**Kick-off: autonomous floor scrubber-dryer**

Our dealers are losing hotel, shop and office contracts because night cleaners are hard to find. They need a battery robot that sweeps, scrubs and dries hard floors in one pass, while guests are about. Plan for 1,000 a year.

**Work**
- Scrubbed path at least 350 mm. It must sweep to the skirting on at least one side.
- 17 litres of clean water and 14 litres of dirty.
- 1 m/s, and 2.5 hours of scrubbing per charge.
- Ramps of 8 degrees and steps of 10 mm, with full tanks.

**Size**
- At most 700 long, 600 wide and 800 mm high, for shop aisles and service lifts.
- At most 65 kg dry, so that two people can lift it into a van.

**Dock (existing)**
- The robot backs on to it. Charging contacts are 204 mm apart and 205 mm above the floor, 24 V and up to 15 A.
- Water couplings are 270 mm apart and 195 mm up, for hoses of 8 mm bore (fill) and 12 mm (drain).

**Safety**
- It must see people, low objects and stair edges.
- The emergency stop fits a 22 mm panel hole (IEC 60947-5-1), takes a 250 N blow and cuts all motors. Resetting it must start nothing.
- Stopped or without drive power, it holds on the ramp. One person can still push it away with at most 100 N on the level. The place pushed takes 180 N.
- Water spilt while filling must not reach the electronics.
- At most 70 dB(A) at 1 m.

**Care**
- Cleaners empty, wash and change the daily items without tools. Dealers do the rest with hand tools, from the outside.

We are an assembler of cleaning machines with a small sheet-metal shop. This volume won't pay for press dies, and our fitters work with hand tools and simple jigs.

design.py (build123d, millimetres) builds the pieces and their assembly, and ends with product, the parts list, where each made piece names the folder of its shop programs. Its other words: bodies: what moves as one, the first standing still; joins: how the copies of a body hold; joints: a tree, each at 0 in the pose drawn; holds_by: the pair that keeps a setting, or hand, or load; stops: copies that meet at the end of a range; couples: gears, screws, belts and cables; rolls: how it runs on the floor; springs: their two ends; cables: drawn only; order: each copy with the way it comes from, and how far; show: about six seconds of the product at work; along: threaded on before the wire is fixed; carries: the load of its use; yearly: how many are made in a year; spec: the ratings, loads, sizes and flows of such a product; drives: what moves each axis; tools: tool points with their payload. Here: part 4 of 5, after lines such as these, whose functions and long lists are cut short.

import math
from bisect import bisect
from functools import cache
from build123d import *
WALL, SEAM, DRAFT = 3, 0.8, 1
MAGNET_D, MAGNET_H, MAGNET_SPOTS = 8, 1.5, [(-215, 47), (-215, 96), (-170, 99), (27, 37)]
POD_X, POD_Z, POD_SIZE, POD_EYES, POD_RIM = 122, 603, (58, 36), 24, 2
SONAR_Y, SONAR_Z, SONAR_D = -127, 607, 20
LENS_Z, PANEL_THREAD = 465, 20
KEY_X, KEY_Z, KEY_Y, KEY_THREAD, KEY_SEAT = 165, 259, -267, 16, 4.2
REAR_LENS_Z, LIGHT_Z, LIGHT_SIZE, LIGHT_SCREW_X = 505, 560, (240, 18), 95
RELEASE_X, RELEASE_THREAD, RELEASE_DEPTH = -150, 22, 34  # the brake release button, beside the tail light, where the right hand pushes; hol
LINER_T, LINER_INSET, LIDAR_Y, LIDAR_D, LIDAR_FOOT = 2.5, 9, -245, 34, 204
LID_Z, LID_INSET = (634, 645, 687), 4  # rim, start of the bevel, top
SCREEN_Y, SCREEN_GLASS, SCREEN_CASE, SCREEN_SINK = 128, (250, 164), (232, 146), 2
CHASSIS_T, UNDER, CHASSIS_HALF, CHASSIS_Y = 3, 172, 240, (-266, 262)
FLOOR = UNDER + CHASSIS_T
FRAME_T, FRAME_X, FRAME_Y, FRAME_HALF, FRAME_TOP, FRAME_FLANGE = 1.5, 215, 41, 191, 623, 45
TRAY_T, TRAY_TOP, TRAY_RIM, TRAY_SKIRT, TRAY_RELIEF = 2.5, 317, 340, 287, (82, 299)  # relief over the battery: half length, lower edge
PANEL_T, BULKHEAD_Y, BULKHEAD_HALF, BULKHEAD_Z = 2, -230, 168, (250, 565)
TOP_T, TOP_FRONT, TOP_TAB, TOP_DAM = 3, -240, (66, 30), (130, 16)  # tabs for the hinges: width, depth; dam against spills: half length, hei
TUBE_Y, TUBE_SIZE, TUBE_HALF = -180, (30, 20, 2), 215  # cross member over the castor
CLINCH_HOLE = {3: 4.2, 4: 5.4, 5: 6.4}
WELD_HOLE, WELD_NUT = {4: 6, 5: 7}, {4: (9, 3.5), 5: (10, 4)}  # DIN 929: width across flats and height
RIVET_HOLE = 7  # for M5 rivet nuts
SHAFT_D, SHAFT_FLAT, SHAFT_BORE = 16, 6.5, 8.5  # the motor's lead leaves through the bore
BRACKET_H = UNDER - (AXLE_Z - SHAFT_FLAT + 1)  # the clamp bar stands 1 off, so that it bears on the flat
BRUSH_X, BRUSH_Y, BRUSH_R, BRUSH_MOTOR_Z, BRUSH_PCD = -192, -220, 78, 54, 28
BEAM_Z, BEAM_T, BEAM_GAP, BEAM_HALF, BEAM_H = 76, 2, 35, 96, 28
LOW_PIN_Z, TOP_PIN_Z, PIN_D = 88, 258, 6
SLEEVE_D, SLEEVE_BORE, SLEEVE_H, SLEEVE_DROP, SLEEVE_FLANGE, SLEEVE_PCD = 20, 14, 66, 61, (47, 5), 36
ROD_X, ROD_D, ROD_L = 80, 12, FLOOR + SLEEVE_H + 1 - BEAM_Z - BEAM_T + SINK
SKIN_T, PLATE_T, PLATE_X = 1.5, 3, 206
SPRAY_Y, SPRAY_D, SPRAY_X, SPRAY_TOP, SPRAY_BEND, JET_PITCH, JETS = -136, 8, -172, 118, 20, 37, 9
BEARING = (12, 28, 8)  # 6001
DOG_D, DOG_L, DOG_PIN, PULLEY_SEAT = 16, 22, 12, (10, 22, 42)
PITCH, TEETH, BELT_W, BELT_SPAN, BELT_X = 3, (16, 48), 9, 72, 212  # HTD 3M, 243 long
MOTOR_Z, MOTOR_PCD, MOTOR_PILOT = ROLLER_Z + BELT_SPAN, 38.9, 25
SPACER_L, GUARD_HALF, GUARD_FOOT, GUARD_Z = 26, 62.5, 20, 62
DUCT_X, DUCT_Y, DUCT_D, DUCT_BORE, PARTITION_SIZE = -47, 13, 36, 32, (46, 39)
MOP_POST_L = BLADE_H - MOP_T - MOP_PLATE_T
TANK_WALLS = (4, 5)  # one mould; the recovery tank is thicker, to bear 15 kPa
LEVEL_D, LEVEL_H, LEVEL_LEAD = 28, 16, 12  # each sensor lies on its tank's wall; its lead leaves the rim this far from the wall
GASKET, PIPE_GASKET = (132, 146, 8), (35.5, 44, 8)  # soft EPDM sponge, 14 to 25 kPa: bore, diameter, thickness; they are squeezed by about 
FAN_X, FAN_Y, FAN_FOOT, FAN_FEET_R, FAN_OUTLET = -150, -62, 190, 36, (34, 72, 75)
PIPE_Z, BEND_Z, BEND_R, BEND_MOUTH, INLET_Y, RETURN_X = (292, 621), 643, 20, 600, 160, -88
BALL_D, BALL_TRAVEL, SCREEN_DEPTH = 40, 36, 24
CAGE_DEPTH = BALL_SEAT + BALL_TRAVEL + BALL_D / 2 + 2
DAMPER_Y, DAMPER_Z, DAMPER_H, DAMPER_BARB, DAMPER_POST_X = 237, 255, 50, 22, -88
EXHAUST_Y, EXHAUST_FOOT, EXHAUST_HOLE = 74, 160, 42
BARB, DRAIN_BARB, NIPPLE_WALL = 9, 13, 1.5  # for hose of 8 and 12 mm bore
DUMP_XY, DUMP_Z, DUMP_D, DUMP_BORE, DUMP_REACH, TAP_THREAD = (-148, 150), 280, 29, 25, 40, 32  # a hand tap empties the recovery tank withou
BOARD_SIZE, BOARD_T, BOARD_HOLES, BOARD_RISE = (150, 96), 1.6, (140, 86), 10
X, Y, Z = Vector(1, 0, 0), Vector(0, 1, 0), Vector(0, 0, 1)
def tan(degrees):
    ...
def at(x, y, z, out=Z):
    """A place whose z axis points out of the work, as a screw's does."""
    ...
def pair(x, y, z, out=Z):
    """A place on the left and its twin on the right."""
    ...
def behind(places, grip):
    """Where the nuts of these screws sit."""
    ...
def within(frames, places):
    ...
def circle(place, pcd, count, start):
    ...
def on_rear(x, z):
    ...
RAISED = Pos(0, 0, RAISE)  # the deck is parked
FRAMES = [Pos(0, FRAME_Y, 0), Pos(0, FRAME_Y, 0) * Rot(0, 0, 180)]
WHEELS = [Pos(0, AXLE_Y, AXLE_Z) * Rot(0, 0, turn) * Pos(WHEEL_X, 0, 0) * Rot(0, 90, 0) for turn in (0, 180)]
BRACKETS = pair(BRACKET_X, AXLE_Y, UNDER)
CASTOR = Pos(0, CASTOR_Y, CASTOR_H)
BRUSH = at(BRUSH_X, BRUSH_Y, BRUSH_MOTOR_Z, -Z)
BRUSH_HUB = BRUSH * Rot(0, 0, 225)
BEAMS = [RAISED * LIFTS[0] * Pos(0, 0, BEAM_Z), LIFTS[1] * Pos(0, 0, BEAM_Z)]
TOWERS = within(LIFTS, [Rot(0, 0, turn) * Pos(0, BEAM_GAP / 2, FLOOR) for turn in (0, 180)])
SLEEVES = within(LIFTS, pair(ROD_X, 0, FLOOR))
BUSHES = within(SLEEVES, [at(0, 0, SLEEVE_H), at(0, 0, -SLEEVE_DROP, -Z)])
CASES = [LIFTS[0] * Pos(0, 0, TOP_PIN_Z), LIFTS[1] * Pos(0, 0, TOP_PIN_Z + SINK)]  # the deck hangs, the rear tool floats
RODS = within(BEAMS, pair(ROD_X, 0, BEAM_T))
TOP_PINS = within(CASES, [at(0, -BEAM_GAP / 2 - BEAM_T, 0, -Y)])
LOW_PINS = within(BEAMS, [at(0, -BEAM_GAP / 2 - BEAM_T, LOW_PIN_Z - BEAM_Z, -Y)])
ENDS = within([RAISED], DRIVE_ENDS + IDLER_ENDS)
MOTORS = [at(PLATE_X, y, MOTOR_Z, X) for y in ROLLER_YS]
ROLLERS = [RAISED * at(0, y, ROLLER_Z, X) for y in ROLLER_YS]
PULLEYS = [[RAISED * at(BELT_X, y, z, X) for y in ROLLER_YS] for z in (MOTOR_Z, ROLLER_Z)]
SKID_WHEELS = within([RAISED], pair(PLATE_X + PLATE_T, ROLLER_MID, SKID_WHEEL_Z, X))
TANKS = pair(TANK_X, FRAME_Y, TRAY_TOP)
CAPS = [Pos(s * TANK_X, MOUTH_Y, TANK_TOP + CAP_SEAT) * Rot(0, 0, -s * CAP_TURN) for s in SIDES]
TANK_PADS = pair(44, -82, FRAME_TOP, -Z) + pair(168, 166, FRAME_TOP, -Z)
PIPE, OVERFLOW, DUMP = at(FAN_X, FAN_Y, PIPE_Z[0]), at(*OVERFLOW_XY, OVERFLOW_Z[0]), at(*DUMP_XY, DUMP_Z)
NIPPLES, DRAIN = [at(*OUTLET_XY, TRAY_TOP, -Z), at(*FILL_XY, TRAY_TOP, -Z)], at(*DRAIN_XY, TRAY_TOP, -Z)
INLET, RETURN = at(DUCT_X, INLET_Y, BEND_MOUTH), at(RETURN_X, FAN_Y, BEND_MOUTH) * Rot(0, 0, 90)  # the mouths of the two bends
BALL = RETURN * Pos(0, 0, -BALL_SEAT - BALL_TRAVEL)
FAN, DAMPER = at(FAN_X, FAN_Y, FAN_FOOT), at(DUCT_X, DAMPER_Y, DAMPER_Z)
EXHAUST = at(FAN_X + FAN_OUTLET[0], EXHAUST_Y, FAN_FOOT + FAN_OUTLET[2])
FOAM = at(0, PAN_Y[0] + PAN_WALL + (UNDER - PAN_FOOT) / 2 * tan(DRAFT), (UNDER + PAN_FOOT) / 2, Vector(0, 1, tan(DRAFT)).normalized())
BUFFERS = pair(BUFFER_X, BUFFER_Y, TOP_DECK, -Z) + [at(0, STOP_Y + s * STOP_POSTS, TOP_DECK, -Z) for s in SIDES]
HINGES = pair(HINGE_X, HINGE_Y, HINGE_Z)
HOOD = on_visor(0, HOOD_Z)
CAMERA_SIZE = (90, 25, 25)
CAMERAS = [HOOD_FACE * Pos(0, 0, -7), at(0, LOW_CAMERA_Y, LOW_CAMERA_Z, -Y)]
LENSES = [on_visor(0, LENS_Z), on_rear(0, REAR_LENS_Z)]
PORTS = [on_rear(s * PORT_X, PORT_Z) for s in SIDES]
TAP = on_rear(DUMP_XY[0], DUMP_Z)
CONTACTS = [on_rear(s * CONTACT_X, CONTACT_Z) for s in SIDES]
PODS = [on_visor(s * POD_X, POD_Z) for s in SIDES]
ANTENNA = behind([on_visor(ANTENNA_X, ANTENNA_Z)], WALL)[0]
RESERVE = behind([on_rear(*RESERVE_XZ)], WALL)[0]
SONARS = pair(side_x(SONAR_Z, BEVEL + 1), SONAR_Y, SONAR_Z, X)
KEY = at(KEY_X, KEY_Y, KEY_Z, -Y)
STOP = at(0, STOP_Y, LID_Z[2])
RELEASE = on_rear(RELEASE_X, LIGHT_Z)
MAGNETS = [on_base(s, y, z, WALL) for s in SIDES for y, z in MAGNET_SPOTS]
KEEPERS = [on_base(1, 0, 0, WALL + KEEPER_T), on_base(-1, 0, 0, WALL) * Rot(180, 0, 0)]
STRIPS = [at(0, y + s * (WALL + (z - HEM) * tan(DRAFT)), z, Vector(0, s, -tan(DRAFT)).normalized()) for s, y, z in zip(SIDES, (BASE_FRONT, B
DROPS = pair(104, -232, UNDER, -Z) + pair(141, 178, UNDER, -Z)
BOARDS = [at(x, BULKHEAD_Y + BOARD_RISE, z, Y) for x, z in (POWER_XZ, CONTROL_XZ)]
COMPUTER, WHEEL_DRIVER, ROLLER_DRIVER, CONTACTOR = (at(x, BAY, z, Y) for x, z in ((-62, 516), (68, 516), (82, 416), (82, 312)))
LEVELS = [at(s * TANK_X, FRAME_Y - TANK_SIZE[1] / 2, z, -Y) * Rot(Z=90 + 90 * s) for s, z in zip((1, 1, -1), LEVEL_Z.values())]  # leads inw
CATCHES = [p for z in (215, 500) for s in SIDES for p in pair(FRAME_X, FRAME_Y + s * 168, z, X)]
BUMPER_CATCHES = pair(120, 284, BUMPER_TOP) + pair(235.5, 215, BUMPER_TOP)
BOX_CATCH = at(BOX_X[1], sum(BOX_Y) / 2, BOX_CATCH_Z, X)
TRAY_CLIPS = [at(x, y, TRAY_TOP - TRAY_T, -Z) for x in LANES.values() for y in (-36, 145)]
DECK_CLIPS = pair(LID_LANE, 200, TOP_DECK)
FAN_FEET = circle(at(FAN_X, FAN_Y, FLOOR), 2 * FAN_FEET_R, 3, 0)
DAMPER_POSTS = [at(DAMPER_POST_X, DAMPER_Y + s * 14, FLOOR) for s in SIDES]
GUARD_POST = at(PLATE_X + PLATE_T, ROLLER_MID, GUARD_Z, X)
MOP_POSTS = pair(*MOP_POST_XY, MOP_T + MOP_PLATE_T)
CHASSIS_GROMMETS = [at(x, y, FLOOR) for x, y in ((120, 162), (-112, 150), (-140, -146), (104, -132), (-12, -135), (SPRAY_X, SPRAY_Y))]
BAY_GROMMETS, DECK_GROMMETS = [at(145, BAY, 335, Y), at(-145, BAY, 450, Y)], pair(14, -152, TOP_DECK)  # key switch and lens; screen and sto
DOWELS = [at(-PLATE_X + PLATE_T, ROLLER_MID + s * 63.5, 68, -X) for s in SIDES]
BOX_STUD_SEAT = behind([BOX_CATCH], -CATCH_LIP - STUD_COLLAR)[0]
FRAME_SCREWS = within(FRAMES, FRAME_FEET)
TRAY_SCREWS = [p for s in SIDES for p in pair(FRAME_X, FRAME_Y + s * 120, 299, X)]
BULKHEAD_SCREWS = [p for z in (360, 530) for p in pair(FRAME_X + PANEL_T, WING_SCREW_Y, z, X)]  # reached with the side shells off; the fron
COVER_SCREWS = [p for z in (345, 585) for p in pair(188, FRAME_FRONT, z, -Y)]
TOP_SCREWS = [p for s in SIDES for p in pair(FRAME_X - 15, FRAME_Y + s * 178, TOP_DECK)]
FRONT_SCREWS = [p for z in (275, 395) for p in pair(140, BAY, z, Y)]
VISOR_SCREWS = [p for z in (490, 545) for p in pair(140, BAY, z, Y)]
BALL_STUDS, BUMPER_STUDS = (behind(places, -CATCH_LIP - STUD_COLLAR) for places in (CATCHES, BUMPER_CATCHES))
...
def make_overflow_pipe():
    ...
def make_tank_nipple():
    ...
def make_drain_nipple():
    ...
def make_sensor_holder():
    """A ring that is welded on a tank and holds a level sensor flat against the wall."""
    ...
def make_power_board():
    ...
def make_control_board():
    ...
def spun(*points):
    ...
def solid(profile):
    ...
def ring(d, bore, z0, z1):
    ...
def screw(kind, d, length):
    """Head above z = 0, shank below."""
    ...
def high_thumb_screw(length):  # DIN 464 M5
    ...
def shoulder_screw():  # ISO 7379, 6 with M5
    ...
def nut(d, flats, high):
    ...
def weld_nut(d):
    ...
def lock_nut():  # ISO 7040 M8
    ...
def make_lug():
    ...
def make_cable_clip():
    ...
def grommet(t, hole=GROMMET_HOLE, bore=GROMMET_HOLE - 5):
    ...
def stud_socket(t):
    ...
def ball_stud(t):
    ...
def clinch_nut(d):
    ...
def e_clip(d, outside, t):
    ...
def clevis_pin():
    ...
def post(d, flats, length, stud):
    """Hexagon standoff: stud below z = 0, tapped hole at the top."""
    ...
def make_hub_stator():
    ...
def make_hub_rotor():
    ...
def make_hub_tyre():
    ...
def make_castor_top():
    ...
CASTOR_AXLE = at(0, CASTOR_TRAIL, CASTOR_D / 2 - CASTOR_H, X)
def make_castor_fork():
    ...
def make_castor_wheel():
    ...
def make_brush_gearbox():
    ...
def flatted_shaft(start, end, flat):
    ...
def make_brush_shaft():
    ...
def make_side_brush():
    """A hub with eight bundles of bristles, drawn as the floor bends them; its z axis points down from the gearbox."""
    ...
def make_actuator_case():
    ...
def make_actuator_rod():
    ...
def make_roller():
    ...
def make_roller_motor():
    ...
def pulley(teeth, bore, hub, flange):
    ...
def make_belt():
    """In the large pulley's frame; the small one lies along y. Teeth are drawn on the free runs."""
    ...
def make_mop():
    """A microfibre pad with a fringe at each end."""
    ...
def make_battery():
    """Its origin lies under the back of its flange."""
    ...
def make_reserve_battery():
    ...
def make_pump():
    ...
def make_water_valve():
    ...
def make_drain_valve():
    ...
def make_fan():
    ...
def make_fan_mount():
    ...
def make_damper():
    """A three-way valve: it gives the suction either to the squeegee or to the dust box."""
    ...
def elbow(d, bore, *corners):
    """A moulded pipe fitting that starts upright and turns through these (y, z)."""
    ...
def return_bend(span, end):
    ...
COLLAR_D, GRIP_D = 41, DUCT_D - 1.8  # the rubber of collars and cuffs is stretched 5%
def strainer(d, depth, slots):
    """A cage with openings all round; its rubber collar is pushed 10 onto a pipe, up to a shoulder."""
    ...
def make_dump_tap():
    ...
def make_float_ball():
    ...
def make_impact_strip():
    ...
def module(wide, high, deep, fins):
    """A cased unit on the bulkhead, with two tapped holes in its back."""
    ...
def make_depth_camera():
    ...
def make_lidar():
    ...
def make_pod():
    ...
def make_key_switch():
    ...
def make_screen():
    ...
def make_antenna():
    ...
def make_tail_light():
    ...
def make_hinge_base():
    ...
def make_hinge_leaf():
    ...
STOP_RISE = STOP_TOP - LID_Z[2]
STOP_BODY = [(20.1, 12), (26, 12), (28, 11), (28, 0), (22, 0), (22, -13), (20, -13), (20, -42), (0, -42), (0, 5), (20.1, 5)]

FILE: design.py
STOP_HEAD = [(0, 5), (20, 5), (20, 17), (31, 17, 1), (31, STOP_RISE, 2), (0, STOP_RISE)]
RELEASE_BODY = [(19.2, 2), (17.1, 2), (17.1, 4), (23, 6), (26, 6), (28, 5), (28, 0), (RELEASE_THREAD, 0), (RELEASE_THREAD, -14), (19, -14), (19, -RELEASE_DEPTH), (0, -RELEASE_DEPTH), (0, -2), (19.2, -2)]
RELEASE_HEAD = [(0, -2), (8, -2), (8, 1), (19, 1), (19, 2), (17, 2), (17, 4, 0.5), (0, 4)]  # captive by its collar, and sunk below the guard ring's rim
LENS = [(0, 3), (8, 2.4), (12, 1), (20, 1), (22, 2.5), (25, 2), (25, 0), (PANEL_THREAD, 0), (PANEL_THREAD, -17), (0, -17)]
port = lambda d: spun((d - 3, 2), (22, 12), (30, 12), (30, 0), (PANEL_THREAD, 0), (PANEL_THREAD, -12), (d, -12), (d, -12 - BARB_L), (d - 3, -12 - BARB_L))
SONAR = [(0, -0.5), (15, -0.5), (16, 0.9), (SONAR_D + 1.5, 0.9), (SONAR_D + 1.5, 0.3), (SONAR_D - 0.1, 0.3), (SONAR_D - 0.1, -12), (0, -12)]
BUSH = [(ROD_D + 0.03, 1), (20, 1), (20, 0), (SLEEVE_BORE + 0.08, 0), (SLEEVE_BORE + 0.08, -10.2), (SLEEVE_BORE - 0.8, -11), (ROD_D + 0.03, -11)]
RIVET_NUT = [(5.6, 1), (10, 1), (10, 0), (RIVET_HOLE, 0), (RIVET_HOLE, -18), (0, -18), (0, -16.5), (5, -16.5), (5, -7), (5.6, -7)]  # the fold behind the wall is left out
FOOT = [(16, 0), (13.4, -8)]


# Small parts by kind, and where each copy sits
SMALL = {
    "Screw M3x6": GEARBOX_SCREWS + BOARD_SCREWS + CAMERA_SCREWS + LIDAR_SCREWS,
    "Screw M4x8": TOP_SCREWS + HOUSING_SCREWS + MOTOR_SCREWS + MODULE_SCREWS + MAST_SCREWS + FAN_SCREWS + LIGHT_SCREWS + COVER_SCREWS + BULKHEAD_SCREWS + REAR_SCREWS + DROP_SCREWS,
    "Screw M4x10": TRAY_SCREWS + WATER_SCREWS + PERCH_SCREWS + DAMPER_SCREWS + PAN_SCREWS,
    "Screw M4x12": SLEEVE_SCREWS,
    "Screw M5x10": FRAME_SCREWS + TOWER_SCREWS + BATTERY_SCREWS + BRUSH_SCREWS + LID_SCREWS,
    "Screw M5x12": HINGE_SCREWS + LEAF_SCREWS + CASTOR_SCREWS + POST_SCREWS,
    "Screw M6x12": STOP_SCREWS,
    "Screw M6x16": ROD_SCREWS,
    "Screw M8x20": BRACKET_SCREWS,
    "Cap screw M4x40": STRAP_BOLTS,
    "Cap screw M8x20": CASTOR_BOLTS,
    "Cap screw M8x30": CLAMP_SCREWS,
    "Shoulder screw": SKID_SCREWS,
    "Cover screw": FRONT_SCREWS + VISOR_SCREWS + BAND_SCREWS + NOSE_SCREWS + WING_SCREWS + TAIL_SCREWS + LINER_SCREWS + CEILING_SCREWS,
    "Thumb screw": DECK_KNOBS[1:] + MOP_KNOBS,
    "High thumb screw": DECK_KNOBS[:1] + SQUEEGEE_KNOBS,
    "Long thumb screw": CAP_KNOBS,
    "Ball stud": BALL_STUDS,
    "Stud socket": CATCHES,
    "Long ball stud": BUMPER_STUDS,
    "Thick stud socket": [*BUMPER_CATCHES, RAISED * BOX_CATCH],
    "Set screw": SET_SCREWS,
    "Nut M6": CONTACT_NUTS,
    "Lock nut M8": CASTOR_NUTS,
    "Weld nut M4": CHASSIS_NUTS[4],
    "Weld nut M5": CHASSIS_NUTS[5],
    "Stainless weld nut": END_NUT,
    "Rivet nut": TANK_NUTS,
    "Knurled nut": STRAP_NUTS,
    "Panel nut": PANEL_NUTS,
    "Clinch nut M4": TRAY_NUTS + COVER_NUTS + TOP_NUTS + MAST_NUTS + BULKHEAD_NUTS + REAR_NUTS,
    "Clinch nut M5": HINGE_NUTS + LEAF_NUTS + BATTERY_NUTS,
    "Insert": LID_INSERTS + SQUEEGEE_INSERTS,
    "Board standoff": STANDOFFS,
    "Spacer": [RAISED * GUARD_POST],
    "Mop post": MOP_POSTS,
    "Damper post": DAMPER_POSTS,
    "Washer M6": STOP_WASHERS + CONTACT_WASHERS,
    "Plate grommet": CHASSIS_GROMMETS,
    "Deck grommet": DECK_GROMMETS,
    "Panel grommet": BAY_GROMMETS,
    "Pin clip": PIN_CLIPS,
    "Spindle clip": SPINDLE_CLIPS,
    "Cross pin": DOG_PINS,
    "Dowel": within([RAISED], DOWELS),
    "Magnet": MAGNETS,
    "Guide bush": BUSHES,
    "Lift pin": TOP_PINS + LOW_PINS,
    "Twin sensor": PODS,
    "Side sonar": SONARS,
    "Drop sensor": DROPS,
    "Tank pad": TANK_PADS,
    "Battery pad": BATTERY_PADS,
    "Wide-angle camera": LENSES,
    "Charging contact": CONTACTS,
    "Charging lug": LUGS,
    "Tank nipple": NIPPLES,
    "Cable clip": TRAY_CLIPS + DECK_CLIPS,
    "Hose cuff": CUFFS,
    "Spray clamp": SPRAY_CLAMP,  # each clamp is drawn as one ring with the hose's end under it
    "Hose clamp": TANK_CLAMPS[:2] + PUMP_CLAMPS + VALVE_CLAMPS[:2] + VALVE_CLAMPS[4:] + PORT_CLAMPS[:1],
    "Drain clamp": TANK_CLAMPS[2:] + VALVE_CLAMPS[2:4] + PORT_CLAMPS[1:],
    "Dump clamp": DUMP_CLAMPS,
}
STOP_NUT, RELEASE_NUT, KEY_NUT = *behind([STOP, RELEASE], WALL), behind([KEY], KEY_SEAT)[0]

if __name__ == "__main__":
    assembly = Compound(children=[
        Pos() * make_chassis(),  # Chassis-1
        Pos(0, TUBE_Y, FLOOR + TUBE_SIZE[1] / 2) * make_cross_member(),  # Cross member-1
        *[p * make_side_frame() for p in FRAMES],  # Side frame
        Pos() * make_tank_tray(),  # Tank tray-1
        Pos() * make_bulkhead(),  # Bulkhead-1
        Pos() * make_board_cover(),  # Board cover-1
        Pos() * make_top_deck(),  # Top deck-1
        Pos() * make_camera_mast(),  # Camera mast-1
        Pos() * make_camera_perch(),  # Camera perch-1
        Pos() * make_front_shell(),  # Front shell-1
        Pos() * make_left_shell(),  # Left shell-1
        Pos() * make_right_shell(),  # Right shell-1
        Pos() * make_rear_shell(),  # Rear shell-1
        Pos() * make_visor(),  # Visor-1
        Pos() * make_left_band(),  # Left band-1
        Pos() * make_right_band(),  # Right band-1
        HOOD * make_camera_hood(),  # Camera hood-1
        Pos() * make_lid(),  # Lid-1
        *[p * make_hinge_plate() for p in HINGES],  # Hinge plate
        Pos() * make_front_skirt(),  # Front skirt-1
        Pos() * make_rear_skirt(),  # Rear skirt-1
        Pos() * make_rear_bumper(),  # Rear bumper-1
        Pos() * make_left_hatch(),  # Left hatch-1
        Pos() * make_right_hatch(),  # Right hatch-1
        *[p * make_hatch_keeper() for p in KEEPERS],  # Hatch keeper
        Pos() * make_slot_floor(),  # Slot floor-1
        Pos() * make_slot_ceiling(),  # Slot ceiling-1
        Pos() * make_silencer_pan(),  # Silencer pan-1
        FOAM * make_exhaust_foam(),  # Exhaust foam-1
        *[p * make_wheel_bracket() for p in BRACKETS],  # Wheel bracket
        *[p * Pos(0, 0, -BRACKET_H - 1) * make_clamp_bar() for p in BRACKETS],  # Clamp bar
        *[p * make_hub_stator() for p in WHEELS],  # Hub stator
        *[p * ring(96, SHAFT_D - 0.05, -13.5, -4) for p in WHEELS],  # Hub brake
        *[p * make_hub_rotor() for p in WHEELS],  # Hub rotor
        *[p * make_hub_tyre() for p in WHEELS],  # Hub tyre
        Pos() * make_castor_plate(),  # Castor plate-1
        CASTOR * make_castor_top(),  # Castor top-1
        CASTOR * make_castor_fork(),  # Castor fork-1
        CASTOR * CASTOR_AXLE * make_castor_wheel(),  # Castor wheel-1
        Pos() * make_brush_bracket(),  # Brush bracket-1
        BRUSH * make_brush_gearbox(),  # Brush gear motor-1
        BRUSH_HUB * make_brush_shaft(),  # Brush shaft-1
        BRUSH_HUB * make_side_brush(),  # Side brush-1
        *[p * make_lift_tower() for p in TOWERS],  # Lift tower
        *[p * make_lift_beam() for p in BEAMS],  # Lift beam
        *[p * make_guide_sleeve() for p in SLEEVES],  # Guide sleeve
        *[p * spun(*BUSH) for p in BUSHES],  # Guide bush
        *[p * make_guide_rod() for p in RODS],  # Guide rod
        *[p * clevis_pin() for p in SMALL["Lift pin"]],  # Lift pin
        *[p * make_tool_spring() for p in RODS[2:]],  # Tool spring
        *[p * make_actuator_case() for p in CASES],  # Actuator case
        *[p * Pos(0, 0, LOW_PIN_Z - BEAM_Z) * make_actuator_rod() for p in BEAMS],  # Actuator rod
        RAISED * make_deck_hood(),  # Deck hood-1
        RAISED * make_drive_plate(),  # Drive plate-1
        RAISED * make_idler_frame(),  # Idler frame-1
        RAISED * make_end_plate(),  # End plate-1
        *[p * make_skid_wheel() for p in SKID_WHEELS],  # Skid wheel
        RAISED * make_belt_guard(),  # Belt guard-1
        RAISED * make_spray_bar(),  # Spray bar-1
        RAISED * Pos(DUCT_X, DUCT_Y, STUB_Z) * make_duct_stub(),  # Duct stub-1
        RAISED * make_box_rail(),  # Box rail-1
        RAISED * BOX_STUD_SEAT * make_box_stud(),  # Box stud-1
        RAISED * make_dust_box(),  # Dust box-1
        RAISED * Pos(DUCT_X, DUCT_Y, BEAM_Z) * make_dust_partition(),  # Dust partition-1
        *[p * make_bearing_housing() for p in ENDS],  # Bearing housing
        *[p * ring(17.1, BEARING[0], 0, BEARING[2]) for p in BEARINGS],  # Inner ring
        *[p * ring(BEARING[1], 17.7, 0, BEARING[2]) for p in BEARINGS],  # Outer ring
        *[p * make_drive_spindle() for p in ENDS[:2]],  # Drive spindle
        *[p * make_idler_spindle() for p in ENDS[2:]],  # Idler spindle
        *[p * make_roller() for p in ROLLERS],  # Roller brush
        *[RAISED * p * make_roller_motor() for p in MOTORS],  # Roller motor
        *[RAISED * p * flatted_shaft(-60, 26, 3.5) for p in MOTORS],  # Roller motor shaft
        *[p * pulley(TEETH[0], 8, 16, 2.4) for p in PULLEYS[0]],  # Motor pulley
        *[p * pulley(TEETH[1], PULLEY_SEAT[0], 22, 0) for p in PULLEYS[1]],  # Roller pulley
        *[p * make_belt() for p in PULLEYS[1]],  # Belt
        Pos() * make_tool_carrier(),  # Tool carrier-1
        Pos() * make_squeegee_body(),  # Squeegee body-1
        Pos() * make_front_blade(),  # Front blade-1
        Pos() * make_rear_blade(),  # Rear blade-1
        Pos() * make_front_strap(),  # Front strap-1
        Pos() * make_rear_strap(),  # Rear strap-1
        Pos() * make_mop_plate(),  # Mop plate-1
        Pos() * make_mop(),  # Mop-1
        TANKS[0] * make_clean_tank(),  # Clean tank-1
        TANKS[1] * make_recovery_tank(),  # Recovery tank-1
        *[p * make_tank_cap() for p in CAPS],  # Tank cap
        *[p * Pos(0, 0, -GASKET[2]) * make_cap_gasket() for p in CAPS],  # Cap gasket
        *[p * make_tank_pad() for p in TANK_PADS],  # Tank pad
        PIPE * make_standpipe(),  # Standpipe-1
        OVERFLOW * make_overflow_pipe(),  # Overflow pipe-1
        *[p * make_tank_nipple() for p in NIPPLES],  # Tank nipple
        DRAIN * make_drain_nipple(),  # Drain nipple-1
        *[p * make_sensor_holder() for p in LEVELS],  # Sensor holder
        PIPE * Pos(0, 0, 5) * make_pipe_gasket(),  # Pipe gasket-1
        INLET * return_bend(DAMPER_Y - INLET_Y, BEND_MOUTH),  # Inlet elbow-1
        RETURN * return_bend(RETURN_X - FAN_X, PIPE_Z[1]),  # Return bend-1
        DUMP * elbow(DUMP_D, DUMP_BORE, (0, TRAY_TOP + TANK_WALLS[1] - DUMP_Z), (0, 0), (DUMP_REACH, 0)),  # Dump elbow-1
        EXHAUST * elbow(DUCT_D, DUCT_BORE, (0, EXHAUST_FOOT - EXHAUST.position.Z), (0, 0), (-EXHAUST_REACH, 0)),  # Exhaust elbow-1

        Pos(EXHAUST.position.X, EXHAUST_Y, FLOOR) * grommet(CHASSIS_T, EXHAUST_HOLE, DUCT_D - 1),  # Exhaust grommet-1
        STRAINERS[0] * strainer(70, SCREEN_DEPTH, 28),  # Solids screen-1
        STRAINERS[0] * ring(COLLAR_D, GRIP_D, 0, 10),  # Screen collar-1
        STRAINERS[1] * strainer(BALL_D + 6, CAGE_DEPTH, 18),  # Air filter-1
        STRAINERS[1] * ring(COLLAR_D, GRIP_D, 0, 10),  # Filter collar-1
        BALL * make_float_ball(),  # Float ball-1
        *[p * ring(COLLAR_D, GRIP_D, -18, 0) for p in CUFFS],  # Hose cuff
        FAN * make_fan(),  # Suction fan-1
        *[p * make_fan_mount() for p in FAN_FEET],  # Fan mount
        DAMPER * make_damper(),  # Dust damper-1
        PUMP * make_pump(),  # Water pump-1
        *[p * make_water_valve() for p in VALVES[::2]],  # Water valve
        VALVES[1] * make_drain_valve(),  # Drain valve-1
        PORTS[0] * port(BARB),  # Fill coupling-1
        PORTS[1] * port(DRAIN_BARB),  # Drain coupling-1
        TAP * make_dump_tap(),  # Dump tap-1
        TAP_NUT * nut(TAP_THREAD, 36, 5),  # Dump tap nut-1
        *[p * ring(SPRAY_D + 5, SPRAY_D, -3.5, 3.5) for p in SPRAY_CLAMP],  # Spray clamp
        *[p * ring(BARB + 4, BARB, -3.5, 3.5) for p in SMALL["Hose clamp"]],  # Hose clamp
        *[p * ring(DRAIN_BARB + 5, DRAIN_BARB, -3.5, 3.5) for p in SMALL["Drain clamp"]],  # Drain clamp
        *[p * ring(DUMP_D + 7, DUMP_D, -3.5, 3.5) for p in DUMP_CLAMPS],  # Dump clamp
        BATTERY * make_battery(),  # Battery-1
        RESERVE * make_reserve_battery(),  # Reserve battery-1
        *[p * make_charging_contact() for p in CONTACTS],  # Charging contact
        *[p * make_lug() for p in LUGS],  # Charging lug
        BOARDS[0] * make_power_board(),  # Power board-1
        BOARDS[1] * make_control_board(),  # Control board-1
        COMPUTER * module(124, 82, 38, 11),  # Computer-1
        WHEEL_DRIVER * module(110, 82, 32, 9),  # Wheel driver-1
        ROLLER_DRIVER * module(84, 96, 30, 7),  # Roller driver-1
        CONTACTOR * module(92, 94, 45, 0),  # Relay box-1
        *[p * ring(LEVEL_D, 0, 0, LEVEL_H) for p in LEVELS],  # Level sensor
        *[p * make_depth_camera() for p in CAMERAS],  # Depth camera
        Pos(0, LIDAR_Y, BULKHEAD_Z[0]) * make_lidar(),  # Lidar-1
        *[p * spun(*LENS) for p in LENSES],  # Wide-angle camera
        *[p * make_pod() for p in PODS],  # Twin sensor
        *[p * ring(23, 19.6, -1.5, 1.5) for p in within(PODS, pair(POD_EYES / 2, 0, 0))],  # Sensor ring
        *[p * spun(*SONAR) for p in SONARS],  # Side sonar
        ANTENNA * make_antenna(),  # Antenna-1
        *[p * spun((4, 0), (16, 0), (16, 14), (12, 14), (12, 13), (0, 13), (0, 7), (4, 7)) for p in DROPS],  # Drop sensor
        *[p * make_impact_strip() for p in STRIPS],  # Impact strip
        KEY * make_key_switch(),  # Key switch-1
        KEY_NUT * nut(KEY_THREAD, 19, 2.5),  # Key switch nut-1
        Pos(0, SCREEN_Y, LID_Z[2] - SCREEN_SINK) * make_screen(),  # Touch screen-1
        STOP * spun(*STOP_BODY),  # Stop switch-1
        STOP * spun(*STOP_HEAD),  # Stop button-1
        STOP_NUT * nut(22, 27, 5),  # Stop switch nut-1
        RELEASE * spun(*RELEASE_BODY),  # Brake release switch-1
        RELEASE * spun(*RELEASE_HEAD),  # Brake release button-1
        RELEASE_NUT * nut(RELEASE_THREAD, 25, 3),  # Release switch nut-1
        on_rear(0, LIGHT_Z) * make_tail_light(),  # Tail light-1
        *[p * make_hinge_base() for p in HINGES],  # Hinge base
        *[p * make_hinge_leaf() for p in HINGES],  # Hinge leaf
        *[p * solid(FOOT) for p in BUFFERS],  # Lid buffer
        *[p * solid(FOOT) for p in BATTERY_PADS],  # Battery pad
        *[p * screw("ISO7380", 3, 6) for p in SMALL["Screw M3x6"]],  # Screw M3x6
        *[p * screw("ISO7380", 4, 8) for p in SMALL["Screw M4x8"]],  # Screw M4x8
        *[p * screw("ISO7380", 4, 10) for p in SMALL["Screw M4x10"]],  # Screw M4x10
        *[p * screw("ISO7380", 4, 12) for p in SLEEVE_SCREWS],  # Screw M4x12
        *[p * screw("ISO7380", 5, 10) for p in SMALL["Screw M5x10"]],  # Screw M5x10
        *[p * screw("ISO7380", 5, 12) for p in SMALL["Screw M5x12"]],  # Screw M5x12
        *[p * screw("ISO7380", 6, 12) for p in STOP_SCREWS],  # Screw M6x12
        *[p * screw("ISO7380", 6, 16) for p in ROD_SCREWS],  # Screw M6x16
        *[p * screw("ISO7380", 8, 20) for p in BRACKET_SCREWS],  # Screw M8x20
        *[p * screw("ISO4762", 4, 40) for p in STRAP_BOLTS],  # Cap screw M4x40
        *[p * screw("ISO4762", 8, 20) for p in SMALL["Cap screw M8x20"]],  # Cap screw M8x20
        *[p * screw("ISO4762", 8, 30) for p in CLAMP_SCREWS],  # Cap screw M8x30
        *[p * shoulder_screw() for p in SKID_SCREWS],  # Shoulder screw
        *[p * screw("TAPPING", 4.2, 13) for p in SMALL["Cover screw"]],  # Cover screw
        *[p * screw("DIN653", 5, 10) for p in SMALL["Thumb screw"]],  # Thumb screw
        *[p * high_thumb_screw(10) for p in SMALL["High thumb screw"]],  # High thumb screw
        *[p * high_thumb_screw(20) for p in CAP_KNOBS],  # Long thumb screw
        *[p * ball_stud(FRAME_T) for p in BALL_STUDS],  # Ball stud
        *[p * ball_stud(WALL) for p in BUMPER_STUDS],  # Long ball stud
        *[p * stud_socket(FRAME_T) for p in CATCHES],  # Stud socket
        *[p * stud_socket(WALL) for p in SMALL["Thick stud socket"]],  # Thick stud socket
        *[p * spun((0, 0), (4, 0), (4, 0.5 - SET_SCREW_L), (3, -SET_SCREW_L), (0, -SET_SCREW_L)) for p in SET_SCREWS],  # Set screw
        *[p * nut(6, 10, NUT_H) for p in CONTACT_NUTS],  # Nut M6
        *[p * lock_nut() for p in CASTOR_NUTS],  # Lock nut M8
        *[p * weld_nut(4) for p in CHASSIS_NUTS[4]],  # Weld nut M4
        *[p * weld_nut(5) for p in CHASSIS_NUTS[5]],  # Weld nut M5
        *[p * weld_nut(5) for p in END_NUT],  # Stainless weld nut
        *[p * spun(*RIVET_NUT) for p in TANK_NUTS],  # Rivet nut
        *[p * spun((4, 0), (8, 0), (8, 5.2), (16, 5.2), (16, 9.2), (4, 9.2)) for p in STRAP_NUTS],  # Knurled nut
        *[p * nut(PANEL_THREAD, 24, 3) for p in PANEL_NUTS],  # Panel nut
        *[p * clinch_nut(4) for p in SMALL["Clinch nut M4"]],  # Clinch nut M4
        *[p * clinch_nut(5) for p in SMALL["Clinch nut M5"]],  # Clinch nut M5
        *[p * ring(6, 5, -6, 0) for p in SMALL["Insert"]],  # Insert
        *[p * ring(CLINCH_HOLE[3], 3, 0, BOARD_RISE) for p in STANDOFFS],  # Board standoff
        *[p * nut(5, 8, SPACER_L) for p in SMALL["Spacer"]],  # Spacer
        *[p * nut(5, 8, MOP_POST_L) for p in MOP_POSTS],  # Mop post
        *[p * post(4, 7, DAMPER_Z - FLOOR, 8) for p in DAMPER_POSTS],  # Damper post
        *[p * ring(18, 6.4, 0, WASHER_T) for p in SMALL["Washer M6"]],  # Washer M6
        *[p * grommet(CHASSIS_T) for p in SMALL["Plate grommet"]],  # Plate grommet
        *[p * grommet(PANEL_T) for p in SMALL["Panel grommet"]],  # Panel grommet
        *[p * grommet(TOP_T, bore=5) for p in DECK_GROMMETS],  # Deck grommet
        *[p * make_cable_clip() for p in SMALL["Cable clip"]],  # Cable clip
        *[p * e_clip(4, 9, 0.7) for p in PIN_CLIPS],  # Pin clip
        *[p * e_clip(8, 16, 1) for p in SPINDLE_CLIPS],  # Spindle clip
        *[p * ring(4, 2.4, 0, 30) for p in DOG_PINS],  # Cross pin
        *[p * ring(4, 0, 0, 2 * PLATE_T) for p in SMALL["Dowel"]],  # Dowel
        *[p * ring(MAGNET_D, 0, 0, MAGNET_H) for p in MAGNETS],  # Magnet
    ])


# The product's lists

def copies(name, *numbers):
    return [f"{name}-{n}" for n in numbers]


def named(*lists):
    """The copies of small parts that sit at these places."""
    return [f"{name}-{k + 1}" for places in lists for p in places for name, seats in SMALL.items() for k, q in enumerate(seats) if q is p]


def xyz(v):
    return [round(c, 4) for c in v]


def put(what, way, travel):
    return [{"put": [what] if isinstance(what, str) else what, "from": xyz(way), "travel": travel}]


def lead(what, *moves):
    """A step with several straight moves, from the copy's place outward."""
    return {"put": [what] if isinstance(what, str) else what, "path": [xyz(move) for move in moves]}


def fit(places, travel=14, way=Z):
    """Steps that put small parts in, each along its own axis."""
    ways = {}
    for p in places:
        ways.setdefault(tuple(xyz((p * Pos(way)).position - p.position)), []).append(p)
    return [step for along, seats in ways.items() for step in put(named(seats), along, travel)]


def bench(name, first, steps):
    return {"group": name, "steps": [{"put": [first]}, *steps]}


def unit(name, first, steps, way, travel):
    """A group that is built on the bench and then put in."""
    return [bench(name, first, steps), *put("@" + name, way, travel)]


def joined(these, to, how):
    return [[copy, to, how] for copy in these]


def thread(place, d, start, end, male=False, pitch=None):
    ends = [xyz((place * Pos(0, 0, z)).position) for z in (start, end)]
    return {"male": male, "d": d, "pitch": pitch or {3: 0.5, 4: 0.7, 5: 0.8, 6: 1, 8: 1.25}[d], "from": ends[0], "to": ends[1]}


def made(material, finish, *names):
    return {name: {"folder": name.lower().replace(" ", "_"), "material": material, "finish": finish} for name in names}


def bought(name, material, finish, grams, *threads):
    return {"bought": name, "material": material, "finish": finish, "grams": grams, **({"threads": list(threads)} if threads else {})}


def cartridge(k, way):
    """Two bearings and a spindle in their housing, screwed to an end plate."""
    out, spindle = ENDS[k].z_axis.direction, f"{'Drive' if k < 2 else 'Idler'} spindle-{k % 2 + 1}"
    steps = [step for n in (2 * k + 1, 2 * k + 2) for step in put([f"Outer ring-{n}", f"Inner ring-{n}"], out, 20)]
    steps += put(spindle, -out, 50) + fit(SPINDLE_CLIPS[k:k + 1], 14, -X) + fit(DOG_PINS[k:k + 1], 30)
    return unit(f"cartridge {k + 1}", f"Bearing housing-{k + 1}", steps, way, 50) + fit(HOUSING_SCREWS[3 * k:3 * k + 3])


def lift(k):
    """Stops, towers and upper pin of a lift whose rods stand in their sleeves."""
    two = slice(2 * k, 2 * k + 2)
    steps = fit(STOP_WASHERS[two]) + fit(STOP_SCREWS[two]) + put(copies("Lift tower", 2 * k + 1, 2 * k + 2), Z, 140) + fit(TOWER_SCREWS[4 * k:4 * k + 4])
    return steps + fit([TOP_PINS[k]], 44) + fit([PIN_CLIPS[k]], 10, -X)


def beam(k):
    """A lift's beam with its rods and its actuator."""
    steps = put(f"Lift beam-{k + 1}", Z, 30) + put(copies("Guide rod", 2 * k + 1, 2 * k + 2), Z, 30) + fit(ROD_SCREWS[2 * k:2 * k + 2], 17)
    return steps + put([f"Actuator case-{k + 1}", f"Actuator rod-{k + 1}"], Z, 30) + fit([LOW_PINS[k]], 44) + fit([PIN_CLIPS[k + 2]], 10, -X)


def spindle_body(k):
    return [f"{'Drive' if k < 2 else 'Idler'} spindle-{k % 2 + 1}", *copies("Inner ring", 2 * k + 1, 2 * k + 2), *named([SPINDLE_CLIPS[k]])]


def roller_body(k):
    return [f"Roller brush-{k + 1}", f"Roller pulley-{k + 1}", *spindle_body(k), *named([DOG_PINS[k], SET_SCREWS[k + 2]])]


def lift_body(k):
    two = slice(2 * k, 2 * k + 2)
    return [f"Lift beam-{k + 1}", f"Actuator rod-{k + 1}", *copies("Guide rod", 2 * k + 1, 2 * k + 2), *named(ROD_SCREWS[two], STOP_WASHERS[two], STOP_SCREWS[two], [LOW_PINS[k], PIN_CLIPS[k + 2]])]


def slide(name, on, place, span, **words):
    return {"name": name, "type": "slide", "on": on, "moves": name, "at": xyz(place.position), "axis": [0, 0, 1], "range": span, **words}


def hinge(name, on, place, axis):
    return {"name": name, "type": "hinge", "on": on, "moves": name, "at": xyz(place.position), "axis": xyz(axis)}


def cable(d, *corners, finish="black rubber"):
    """A cable or hose round corners (x, y, z) on the frame, or (x, y, z, body); it bends at 3.3 diameters."""
    p, on = [Vector(*q[:3]) for q in corners], [q[3] if len(q) > 3 else "frame" for q in corners]
    legs = [(b - a).normalized() for a, b in zip(p, p[1:])]
    through = [(on[0], p[0], legs[0])]
    for body, corner, a, b in zip(on[1:], p[1:], legs, legs[1:]):
        reach = 3.3 * d * tan(a.get_angle(b) / 2)
        through += [(body, corner - a * reach, a), (body, corner + b * reach, b)]
    return {"d": d, "finish": finish, "through": [[body, xyz(point), xyz(way)] for body, point, way in through + [(on[-1], p[-1], legs[-1])]]}


BLUE, GREY, BLACK, POWDER, STEEL = "#a9c3d8 plastic", "#6b6a66 plastic", "black plastic", "black paint", "stainless steel"
HUB = "brushless hub servo 6.5 inch, 24 V 150 W 200 rpm, 1024-line encoder, spring-applied brake 8 N m that 24 V 10 W releases, IP54"
CASTOR_NAME = "stainless plate castor with double ball race, 75 mm polyurethane wheel, 100 high, 75 kg"
GEAR_MOTOR = "planetary gear motor 36 mm, 24 V 20 W, 200 rpm, 0.9 N m, 8 mm D-shaft with a groove"
ROLLER_MOTOR = "brushless motor 57 mm with Hall sensors, 24 V 100 W 3000 rpm, 0.32 N m, IP54"
ACTUATOR = "linear actuator 24 V 20 W, 500 N, 10 mm/s, stroke 40, self-locking, with end switches"
HINGE = "one-way torque hinge 54 wide with stop at 90 degrees, 2.5 N m closing, 1 N m opening, for M5"  # the pair holds 1.5 times what the lid asks, so that it stays open when they wear, and lies shut without a catch
STOP_NAME = "low emergency stop switch for a 22 mm hole, 31 mm head, latching, 2 NC, 24 V 3 A"
RELEASE_NAME = "hold-to-run push button for a 22 mm hole, with guard ring, panel seal and plug, momentary, 2 NO, 24 V 3 A, IP67"
POD = "twin ultrasonic sensor 5 V with a bezel, IP65"
SCREEN = "push-on strainer basket with a rubber collar, for 36 mm pipe"
FILTER = "push-on air filter cage with a 40 mm float ball that shuts it, mesh sleeve and rubber collar, for 36 mm pipe"
ORIGIN = Pos()
MODULE_THREADS = [thread(Pos(0, p.position.Y, 0), 4, 0, 10) for p in MODULE_HOLES]

PIECES = {
    **made("PC-ABS", BLUE, "Front shell", "Left shell", "Right shell", "Rear shell", "Lid"),
    **made("PC-ABS", GREY, "Front skirt", "Rear skirt", "Rear bumper", "Left hatch", "Right hatch"),
    **made("PC-ABS", "#050505 plastic", "Visor"),
    **made("PC-ABS", "#c4c4c2 plastic", "Left band", "Right band"),
    **made("ABS", "#3e3e3c plastic", "Camera hood"),
    **made("ABS", BLACK, "Slot floor", "Slot ceiling"),
    **made("mild steel S235", POWDER, "Chassis", "Cross member"),
    **made("steel DC01", "zinc steel", "Side frame", "Brush bracket"),
    **made("aluminium 5052-H32", "aluminium", "Tank tray", "Bulkhead", "Board cover", "Top deck", "Camera mast", "Camera perch", "Mop plate", "Hinge plate"),
    **made("aluminium 6061-T6", "aluminium", "Wheel bracket", "Guide sleeve", "Bearing housing"),
    **made("mild steel S235", "zinc steel", "Clamp bar", "Castor plate", "Lift tower"),
    **made("stainless steel 304", STEEL, "Lift beam", "Deck hood", "Drive plate", "Idler frame", "Box stud", "End plate", "Belt guard", "Spray bar", "Duct stub", "Dust partition", "Tool carrier", "Front strap", "Rear strap", "Box rail", "Tool spring"),
    **made("stainless steel 303", STEEL, "Guide rod", "Drive spindle", "Idler spindle"),
    **made("stainless steel 430", STEEL, "Hatch keeper"),
    **made("brass C360", "nickel", "Charging contact"),
    **made("PP", "dark grey plastic", "Dust box"),
    **made("acetal (POM)", BLACK, "Skid wheel"),
    **made("ABS", "dark grey plastic", "Tank cap", "Silencer pan"),
    **made("PA6-GF30", BLACK, "Squeegee body"),
    **made("rubber NR", "#701420 rubber", "Front blade", "Rear blade"),
    **made("foam", "black foam", "Cap gasket", "Pipe gasket", "Exhaust foam", "Tank pad"),
    **made("HDPE", "white plastic", "Clean tank", "Recovery tank", "Standpipe", "Overflow pipe", "Tank nipple", "Drain nipple", "Sensor holder"),
    **made("FR4", "green", "Power board", "Control board"),
    "Hub stator": bought(HUB, "steel", "steel", 1500),
    "Hub brake": bought(HUB, "steel", "blackened steel", 300),
    "Hub rotor": bought(HUB, "aluminium", "aluminium", 1150),
    "Hub tyre": bought(HUB, "rubber", "black rubber", 350),
    "Castor top": bought(CASTOR_NAME, "stainless steel", STEEL, 153),
    "Castor fork": bought(CASTOR_NAME, "stainless steel", STEEL, 194),
    "Castor wheel": bought(CASTOR_NAME, "polyurethane", BLACK, 87),
    "Brush gear motor": bought(GEAR_MOTOR, "steel", "blackened steel", 367, *(thread(p, 3, 0, -7) for p in circle(ORIGIN, BRUSH_PCD, 4, 45))),
    "Brush shaft": bought(GEAR_MOTOR, "steel", "steel", 11),
    "Side brush": bought("side brush 156 mm, nylon bristles, push-on hub with a catch for a grooved 8 mm D-shaft", "PA6", BLACK, 60),
    "Actuator case": bought(ACTUATOR, "aluminium", "aluminium", 520),
    "Actuator rod": bought(ACTUATOR, "stainless steel", STEEL, 90),
    "Lift pin": bought("grooved clevis pin 6 x 42, stainless", "stainless steel", STEEL, 10),
    "Guide bush": bought("flanged plain bush 12 x 14 x 12, flange 20, plastic", "filled pa6 with solid lubricant", "dark grey plastic", 1),
    "Inner ring": {"bought": "BEARING 6001"},  # stainless and sealed, as are the screws and clips of deck and rear tool
    "Outer ring": {"bought": "BEARING 6001"},
    "Roller brush": bought("cylindrical brush 70 x 400, PP core, nylon bristles", "PP", "dark grey plastic", 420),
    "Roller motor": bought(ROLLER_MOTOR, "steel", "blackened steel", 900, *(thread(p, 4, 0, -7) for p in circle(ORIGIN, MOTOR_PCD, 4, 45))),
    "Roller motor shaft": bought(ROLLER_MOTOR, "steel", "steel", 34),
    "Motor pulley": bought("timing pulley HTD 3M, 16 teeth, bore 8", "aluminium", "aluminium", 9, thread(at(8, 0, PULLEY_SCREW_Z, X), 4, 0, -4)),
    "Roller pulley": bought("timing pulley HTD 3M, 48 teeth, bore 10, without flanges", "aluminium", "aluminium", 60, thread(at(11, 0, PULLEY_SCREW_Z, X), 4, 0, -6)),
    "Belt": bought("timing belt HTD 3M, 243 x 9", "rubber CR", "black rubber", 6),
    "Mop": bought("microfibre dust mop pad 500 mm, hook-and-loop back", "fabric", "#1590c8 fabric", 90),
    **{name: bought(f"{shape}, polyethylene, for welding", "HDPE", "white plastic", grams) for name, shape, grams in (
        ("Inlet elbow", "return bend 36 mm, 77 between centres", 30), ("Return bend", "return bend 36 mm, 62 between centres", 22), ("Dump elbow", "hose elbow 29 mm, 90 degrees", 12))},
    "Exhaust elbow": bought("hose elbow 36 mm, 90 degrees, with one long leg", "PP", "grey plastic", 27),
    "Exhaust grommet": bought("pipe grommet 42 x 35, groove 3, EPDM", "rubber EPDM", "black rubber", 5),
    "Dump tap": bought("quarter-turn tank tap M32x1.5, bore 25, with a hose tail at each end", "PP", BLACK, 45, thread(ORIGIN, TAP_THREAD, 0, -14, True, 1.5)),
    "Dump tap nut": bought("panel nut M32x1.5, hexagon 36, 5 thick, nylon", "PA6", BLACK, 2, thread(ORIGIN, TAP_THREAD, 0, 5, pitch=1.5)),
    "Solids screen": bought(SCREEN, "PP", "grey plastic", 25),
    "Screen collar": bought(SCREEN, "rubber EPDM", "black rubber", 4),
    "Air filter": bought(FILTER, "PP", "white plastic", 25),
    "Float ball": bought(FILTER, "PP", "white plastic", 12),
    "Filter collar": bought(FILTER, "rubber EPDM", "black rubber", 4),
    "Hose cuff": bought("push-on cuff for 32 mm stretch hose, EPDM", "rubber EPDM", "black rubber", 8),
    **{name: bought(f"one-ear hose clamp {d} mm, stainless", "stainless steel", STEEL, 2) for name, d in (("Spray clamp", 12), ("Hose clamp", 13), ("Drain clamp", 18))},
    "Dump clamp": bought("worm-drive hose clamp 36 mm, stainless", "stainless steel", STEEL, 12),
    "Suction fan": bought("brushless wet-and-dry bypass suction fan with driver and PWM input, 24 V 250 W, 15 kPa", "aluminium", BLACK, 900, *(thread(p, 4, 0, 7) for p in circle(ORIGIN, 2 * FAN_FEET_R, 3, 0))),
    "Fan mount": bought("vibration mount 15 x 15 M4, stud 6 mm and tapped hole", "steel and NR", "black rubber", 8, thread(ORIGIN, 4, 0, 7), thread(Pos(0, 0, FAN_FOOT - FLOOR), 4, 0, 6, True)),
    "Dust damper": bought("motorised three-way air valve 32 mm, 24 V 3 W, spring return to the straight way", "PP", BLACK, 250),
    "Water pump": bought("diaphragm pump with inlet strainer, 24 V 8 W, 0.5 l/min", "PA6", BLACK, 260),
    "Water valve": bought("solenoid water valve 24 V 5 W, normally shut, 8 mm barbs", "PA6", "white plastic", 110),
    "Drain valve": bought("motorised ball valve 24 V 5 W, self-returning, normally shut, 12 mm barbs", "PA6", "white plastic", 170),
    **{name: bought(f"self-closing water coupling M20x1.5, {d} mm barb", "acetal (POM)", BLACK, 12, thread(ORIGIN, PANEL_THREAD, 0, -12, True, 1.5)) for name, d in (("Fill coupling", 8), ("Drain coupling", 12))},
    "Battery": bought("lithium-ion battery pack 24 V 50 Ah, 7S10P, with protection, thermistor and fuel gauge on CAN and a 100 A fuse, IP65 slide-in case with flange and handle", "ABS", BLACK, 7800),
    "Reserve battery": bought("reserve battery 24 V 0.8 Ah, 20 nickel-metal hydride cells with low self-discharge, with charger and isolating diode, in a case", "ABS", BLACK, 330),
    "Computer": bought("navigation computer 12 V 20 W with inertial unit, Wi-Fi and 4G, with a connector for an external antenna", "aluminium", "dark grey paint", 420, *MODULE_THREADS),
    "Antenna": bought("self-adhesive Wi-Fi and 4G antenna 80 x 14 with its coaxial lead", "ABS", BLACK, 6),
    "Wheel driver": bought("two-channel hub servo driver 24 V, 15 A a channel, 30 A peak, dynamic brake that lets go without supply, two high-side brake outputs, CAN", "aluminium", "blue paint", 300, *MODULE_THREADS),
    "Roller driver": bought("two-channel brushless driver 24 V, 10 A a channel, CAN", "aluminium", "black paint", 220, *MODULE_THREADS),
    "Relay box": bought("sealed relay box 24 V: bolted main fuse 80 A, two contactors 100 A in series with precharge, each with a mirror contact and a 3 W coil, and five branch fuses", "PA6", BLACK, 650, *MODULE_THREADS),
    "Level sensor": bought("capacitive level sensor 5 V, through-wall", "ABS", BLACK, 15),
    "Depth camera": bought("depth camera 90 x 25 x 25, USB, 5 V 2 W", "aluminium", "#101010 plastic", 72, *(thread(p, 3, 0, 6) for p in pair(22.5, 0, -CAMERA_SIZE[2]))),
    "Lidar": bought("2D time-of-flight lidar 5 V 1.5 W, 25 m", "PC", "#151515 plastic", 50, *(thread(p, 3, 0, -6) for p in pair(21, 0, 0))),
    "Wide-angle camera": bought("wide-angle camera M20x1.5, USB, 5 V 1 W", "aluminium", "#202020 plastic", 18, thread(ORIGIN, PANEL_THREAD, 0, -17, True, 1.5)),
    "Twin sensor": bought(POD, "ABS", "#181818 plastic", 26),
    "Sensor ring": bought(POD, "aluminium", "#8c8c8c plastic", 1),
    "Side sonar": bought("ultrasonic sensor 20 mm, 5 V, IP67", "ABS", "#181818 plastic", 9),
    "Drop sensor": bought("infrared floor sensor 16 mm, 5 V, 50 to 300 mm, IP67, with an M4 insert", "ABS", BLACK, 6, thread(ORIGIN, 4, 0, 7)),
    "Impact strip": bought("self-adhesive piezo impact strip 360 x 12 with a switching output, 5 V", "TPU", BLACK, 12),
    "Key switch": bought("key switch 16 mm with dust cover, off, on and sprung start, two circuits, 24 V 5 A", "zinc", "chrome", 28, thread(ORIGIN, KEY_THREAD, 0, -22, True, 1)),
    "Key switch nut": bought("thin panel nut M16x1, hexagon 19, 2.5 thick, brass", "brass", "nickel", 2.6, thread(ORIGIN, KEY_THREAD, 0, 2.5, pitch=1)),
    "Touch screen": bought("touch screen 10.1 inch with cover glass, 12 V 6 W", "glass", "#080808 plastic", 480),
    "Stop switch": bought(STOP_NAME, "PA6", BLACK, 38, thread(ORIGIN, 22, 0, -13, True, 1.5)),
    "Stop button": bought(STOP_NAME, "PA6", "#d81e1e plastic", 9),
    "Stop switch nut": bought("panel nut M22x1.5, hexagon 27, 5 thick, nylon", "PA6", BLACK, 2, thread(ORIGIN, 22, 0, 5, pitch=1.5)),
    "Brake release switch": bought(RELEASE_NAME, "stainless steel", STEEL, 36, thread(ORIGIN, RELEASE_THREAD, 0, -14, True, 1)),
    "Brake release button": bought(RELEASE_NAME, "stainless steel", STEEL, 6),
    "Release switch nut": bought("thin panel nut M22x1, hexagon 25, 3 thick, brass", "brass", "nickel", 4.1, thread(ORIGIN, RELEASE_THREAD, 0, 3, pitch=1)),
    "Tail light": bought("LED marker light 240 mm with two M4 inserts, 24 V 2 W, IP67", "PC", "#b01818 plastic", 45, *(thread(p, 4, 0, 6.5) for p in pair(LIGHT_SCREW_X, 0, 0))),
    "Hinge base": bought(HINGE, "zinc", "black paint", 70),
    "Hinge leaf": bought(HINGE, "zinc", "black paint", 80),
    "Thumb screw": bought("knurled thumb screw M5 x 10, low, head 20 x 4", "stainless steel", STEEL, 11, thread(ORIGIN, 5, 0, -10, True)),
    **{name: bought(f"knurled thumb screw DIN 464 M5 x {long}, high, stainless", "stainless steel", STEEL, grams, thread(ORIGIN, 5, 0, -long, True)) for name, long, grams in (("High thumb screw", 10, 15), ("Long thumb screw", 20, 17))},
    "Shoulder screw": bought("shoulder screw ISO 7379 6 x 20 M5, stainless", "stainless steel", STEEL, 8, thread(Pos(0, 0, -SHOULDER_L), 5, 0, -9.5, True)),
    **{name: bought(f"ball stud 7.5 for groove {t}, with a thread-forming shank 4.2 x 11, zinc steel", "mild steel", "zinc steel", 4, thread(ORIGIN, 4.2, 0, -10, True, -1.4)) for name, t in (("Ball stud", FRAME_T), ("Long ball stud", WALL))},
    **{name: bought(f"socket grommet for a 7.5 ball stud, hole 10, groove {t}, EPDM", "rubber EPDM", "black rubber", 0.6) for name, t in (("Stud socket", FRAME_T), ("Thick stud socket", WALL))},
    **{f"Weld nut M{d}": bought(f"hexagon weld nut DIN 929 M{d}, steel", "mild steel", POWDER, grams, thread(ORIGIN, d, -0.6, WELD_NUT[d][1])) for d, grams in ((4, 1.6), (5, 2.2))},
    "Stainless weld nut": bought("hexagon weld nut DIN 929 M5, stainless", "stainless steel 304", STEEL, 2.2, thread(ORIGIN, 5, -0.6, WELD_NUT[5][1])),
    "Rivet nut": bought("closed-end knurled rivet nut M5 with a sealing head, sheet 3-5.5, stainless", "stainless steel", STEEL, 3, thread(ORIGIN, 5, -7, -16.5)),
    "Cross pin": bought("slotted spring pin ISO 8752 4 x 30, stainless", "stainless steel", STEEL, 1.8),
    "Charging lug": bought("bare ring terminal 6 mm2, M6", "copper, tinned", "tin", 2.1),

    "Cable clip": bought("self-adhesive cable clip for 3 to 6 mm, nylon", "PA6", "white plastic", 0.5),
    "Panel nut": bought("thin panel nut M20x1.5, hexagon 24, 3 thick, brass", "brass", "nickel", 5.3, thread(ORIGIN, PANEL_THREAD, 0, 3, pitch=1.5)),
    **{name: bought(f"female-female hexagon standoff M5 x {long}, 8 across flats, stainless", "stainless steel", STEEL, 7, thread(ORIGIN, 5, 0, long)) for name, long in (("Spacer", SPACER_L), ("Mop post", MOP_POST_L))},
    "Damper post": bought("male-female hexagon standoff M4 x 80 + 8, 7 across flats, brass", "brass", "nickel", 28, thread(ORIGIN, 4, 0, -8, True), thread(Pos(0, 0, DAMPER_Z - FLOOR), 4, 0, -12)),
    "Plate grommet": bought("cable grommet 20 x 15, groove 3, EPDM", "rubber EPDM", "black rubber", 2),
    "Panel grommet": bought("cable grommet 20 x 15, groove 2, EPDM", "rubber EPDM", "black rubber", 2),
    "Deck grommet": bought("sealing grommet 20 for a 5 mm cable, groove 3, EPDM, IP67", "rubber EPDM", "black rubber", 3),
    "Washer M6": bought("large or penny washer ISO7093 M6, 18 x 1.6, zinc steel", "mild steel", "zinc steel", 2.8),
    **{name: {"bought": "ISO7380 " + name.split()[-1]} for name in SMALL if name.startswith("Screw")},
    **{name: {"bought": "ISO4762 " + name.split()[-1]} for name in SMALL if name.startswith("Cap screw")},
    **{name: {"bought": size} for name, size in {
        "Cover screw": "TAPPING 4.2x13", "Set screw": "ISO4026 M4x5", "Nut M6": "ISO4032 M6", "Lock nut M8": "ISO7040 M8", "Knurled nut": "DIN466 M4",
        "Clinch nut M4": "CLINCH M4", "Clinch nut M5": "CLINCH M5", "Insert": "INSERT M5x6", "Board standoff": "STANDOFF M3x10", "Pin clip": "DIN6799 4",
        "Spindle clip": "DIN6799 8", "Dowel": "ISO2338 4x6", "Magnet": "MAGNET 8x1.5", "Lid buffer": "FOOT 16x8", "Battery pad": "FOOT 16x8"}.items()},
}

LIFT_NAMES, FLOAT_NAMES, ROLLER_NAMES, BOX_SOCKET = ("brush deck", "rear tool"), ("deck float", "tool float"), ("front", "rear"), "Thick stud socket-5"
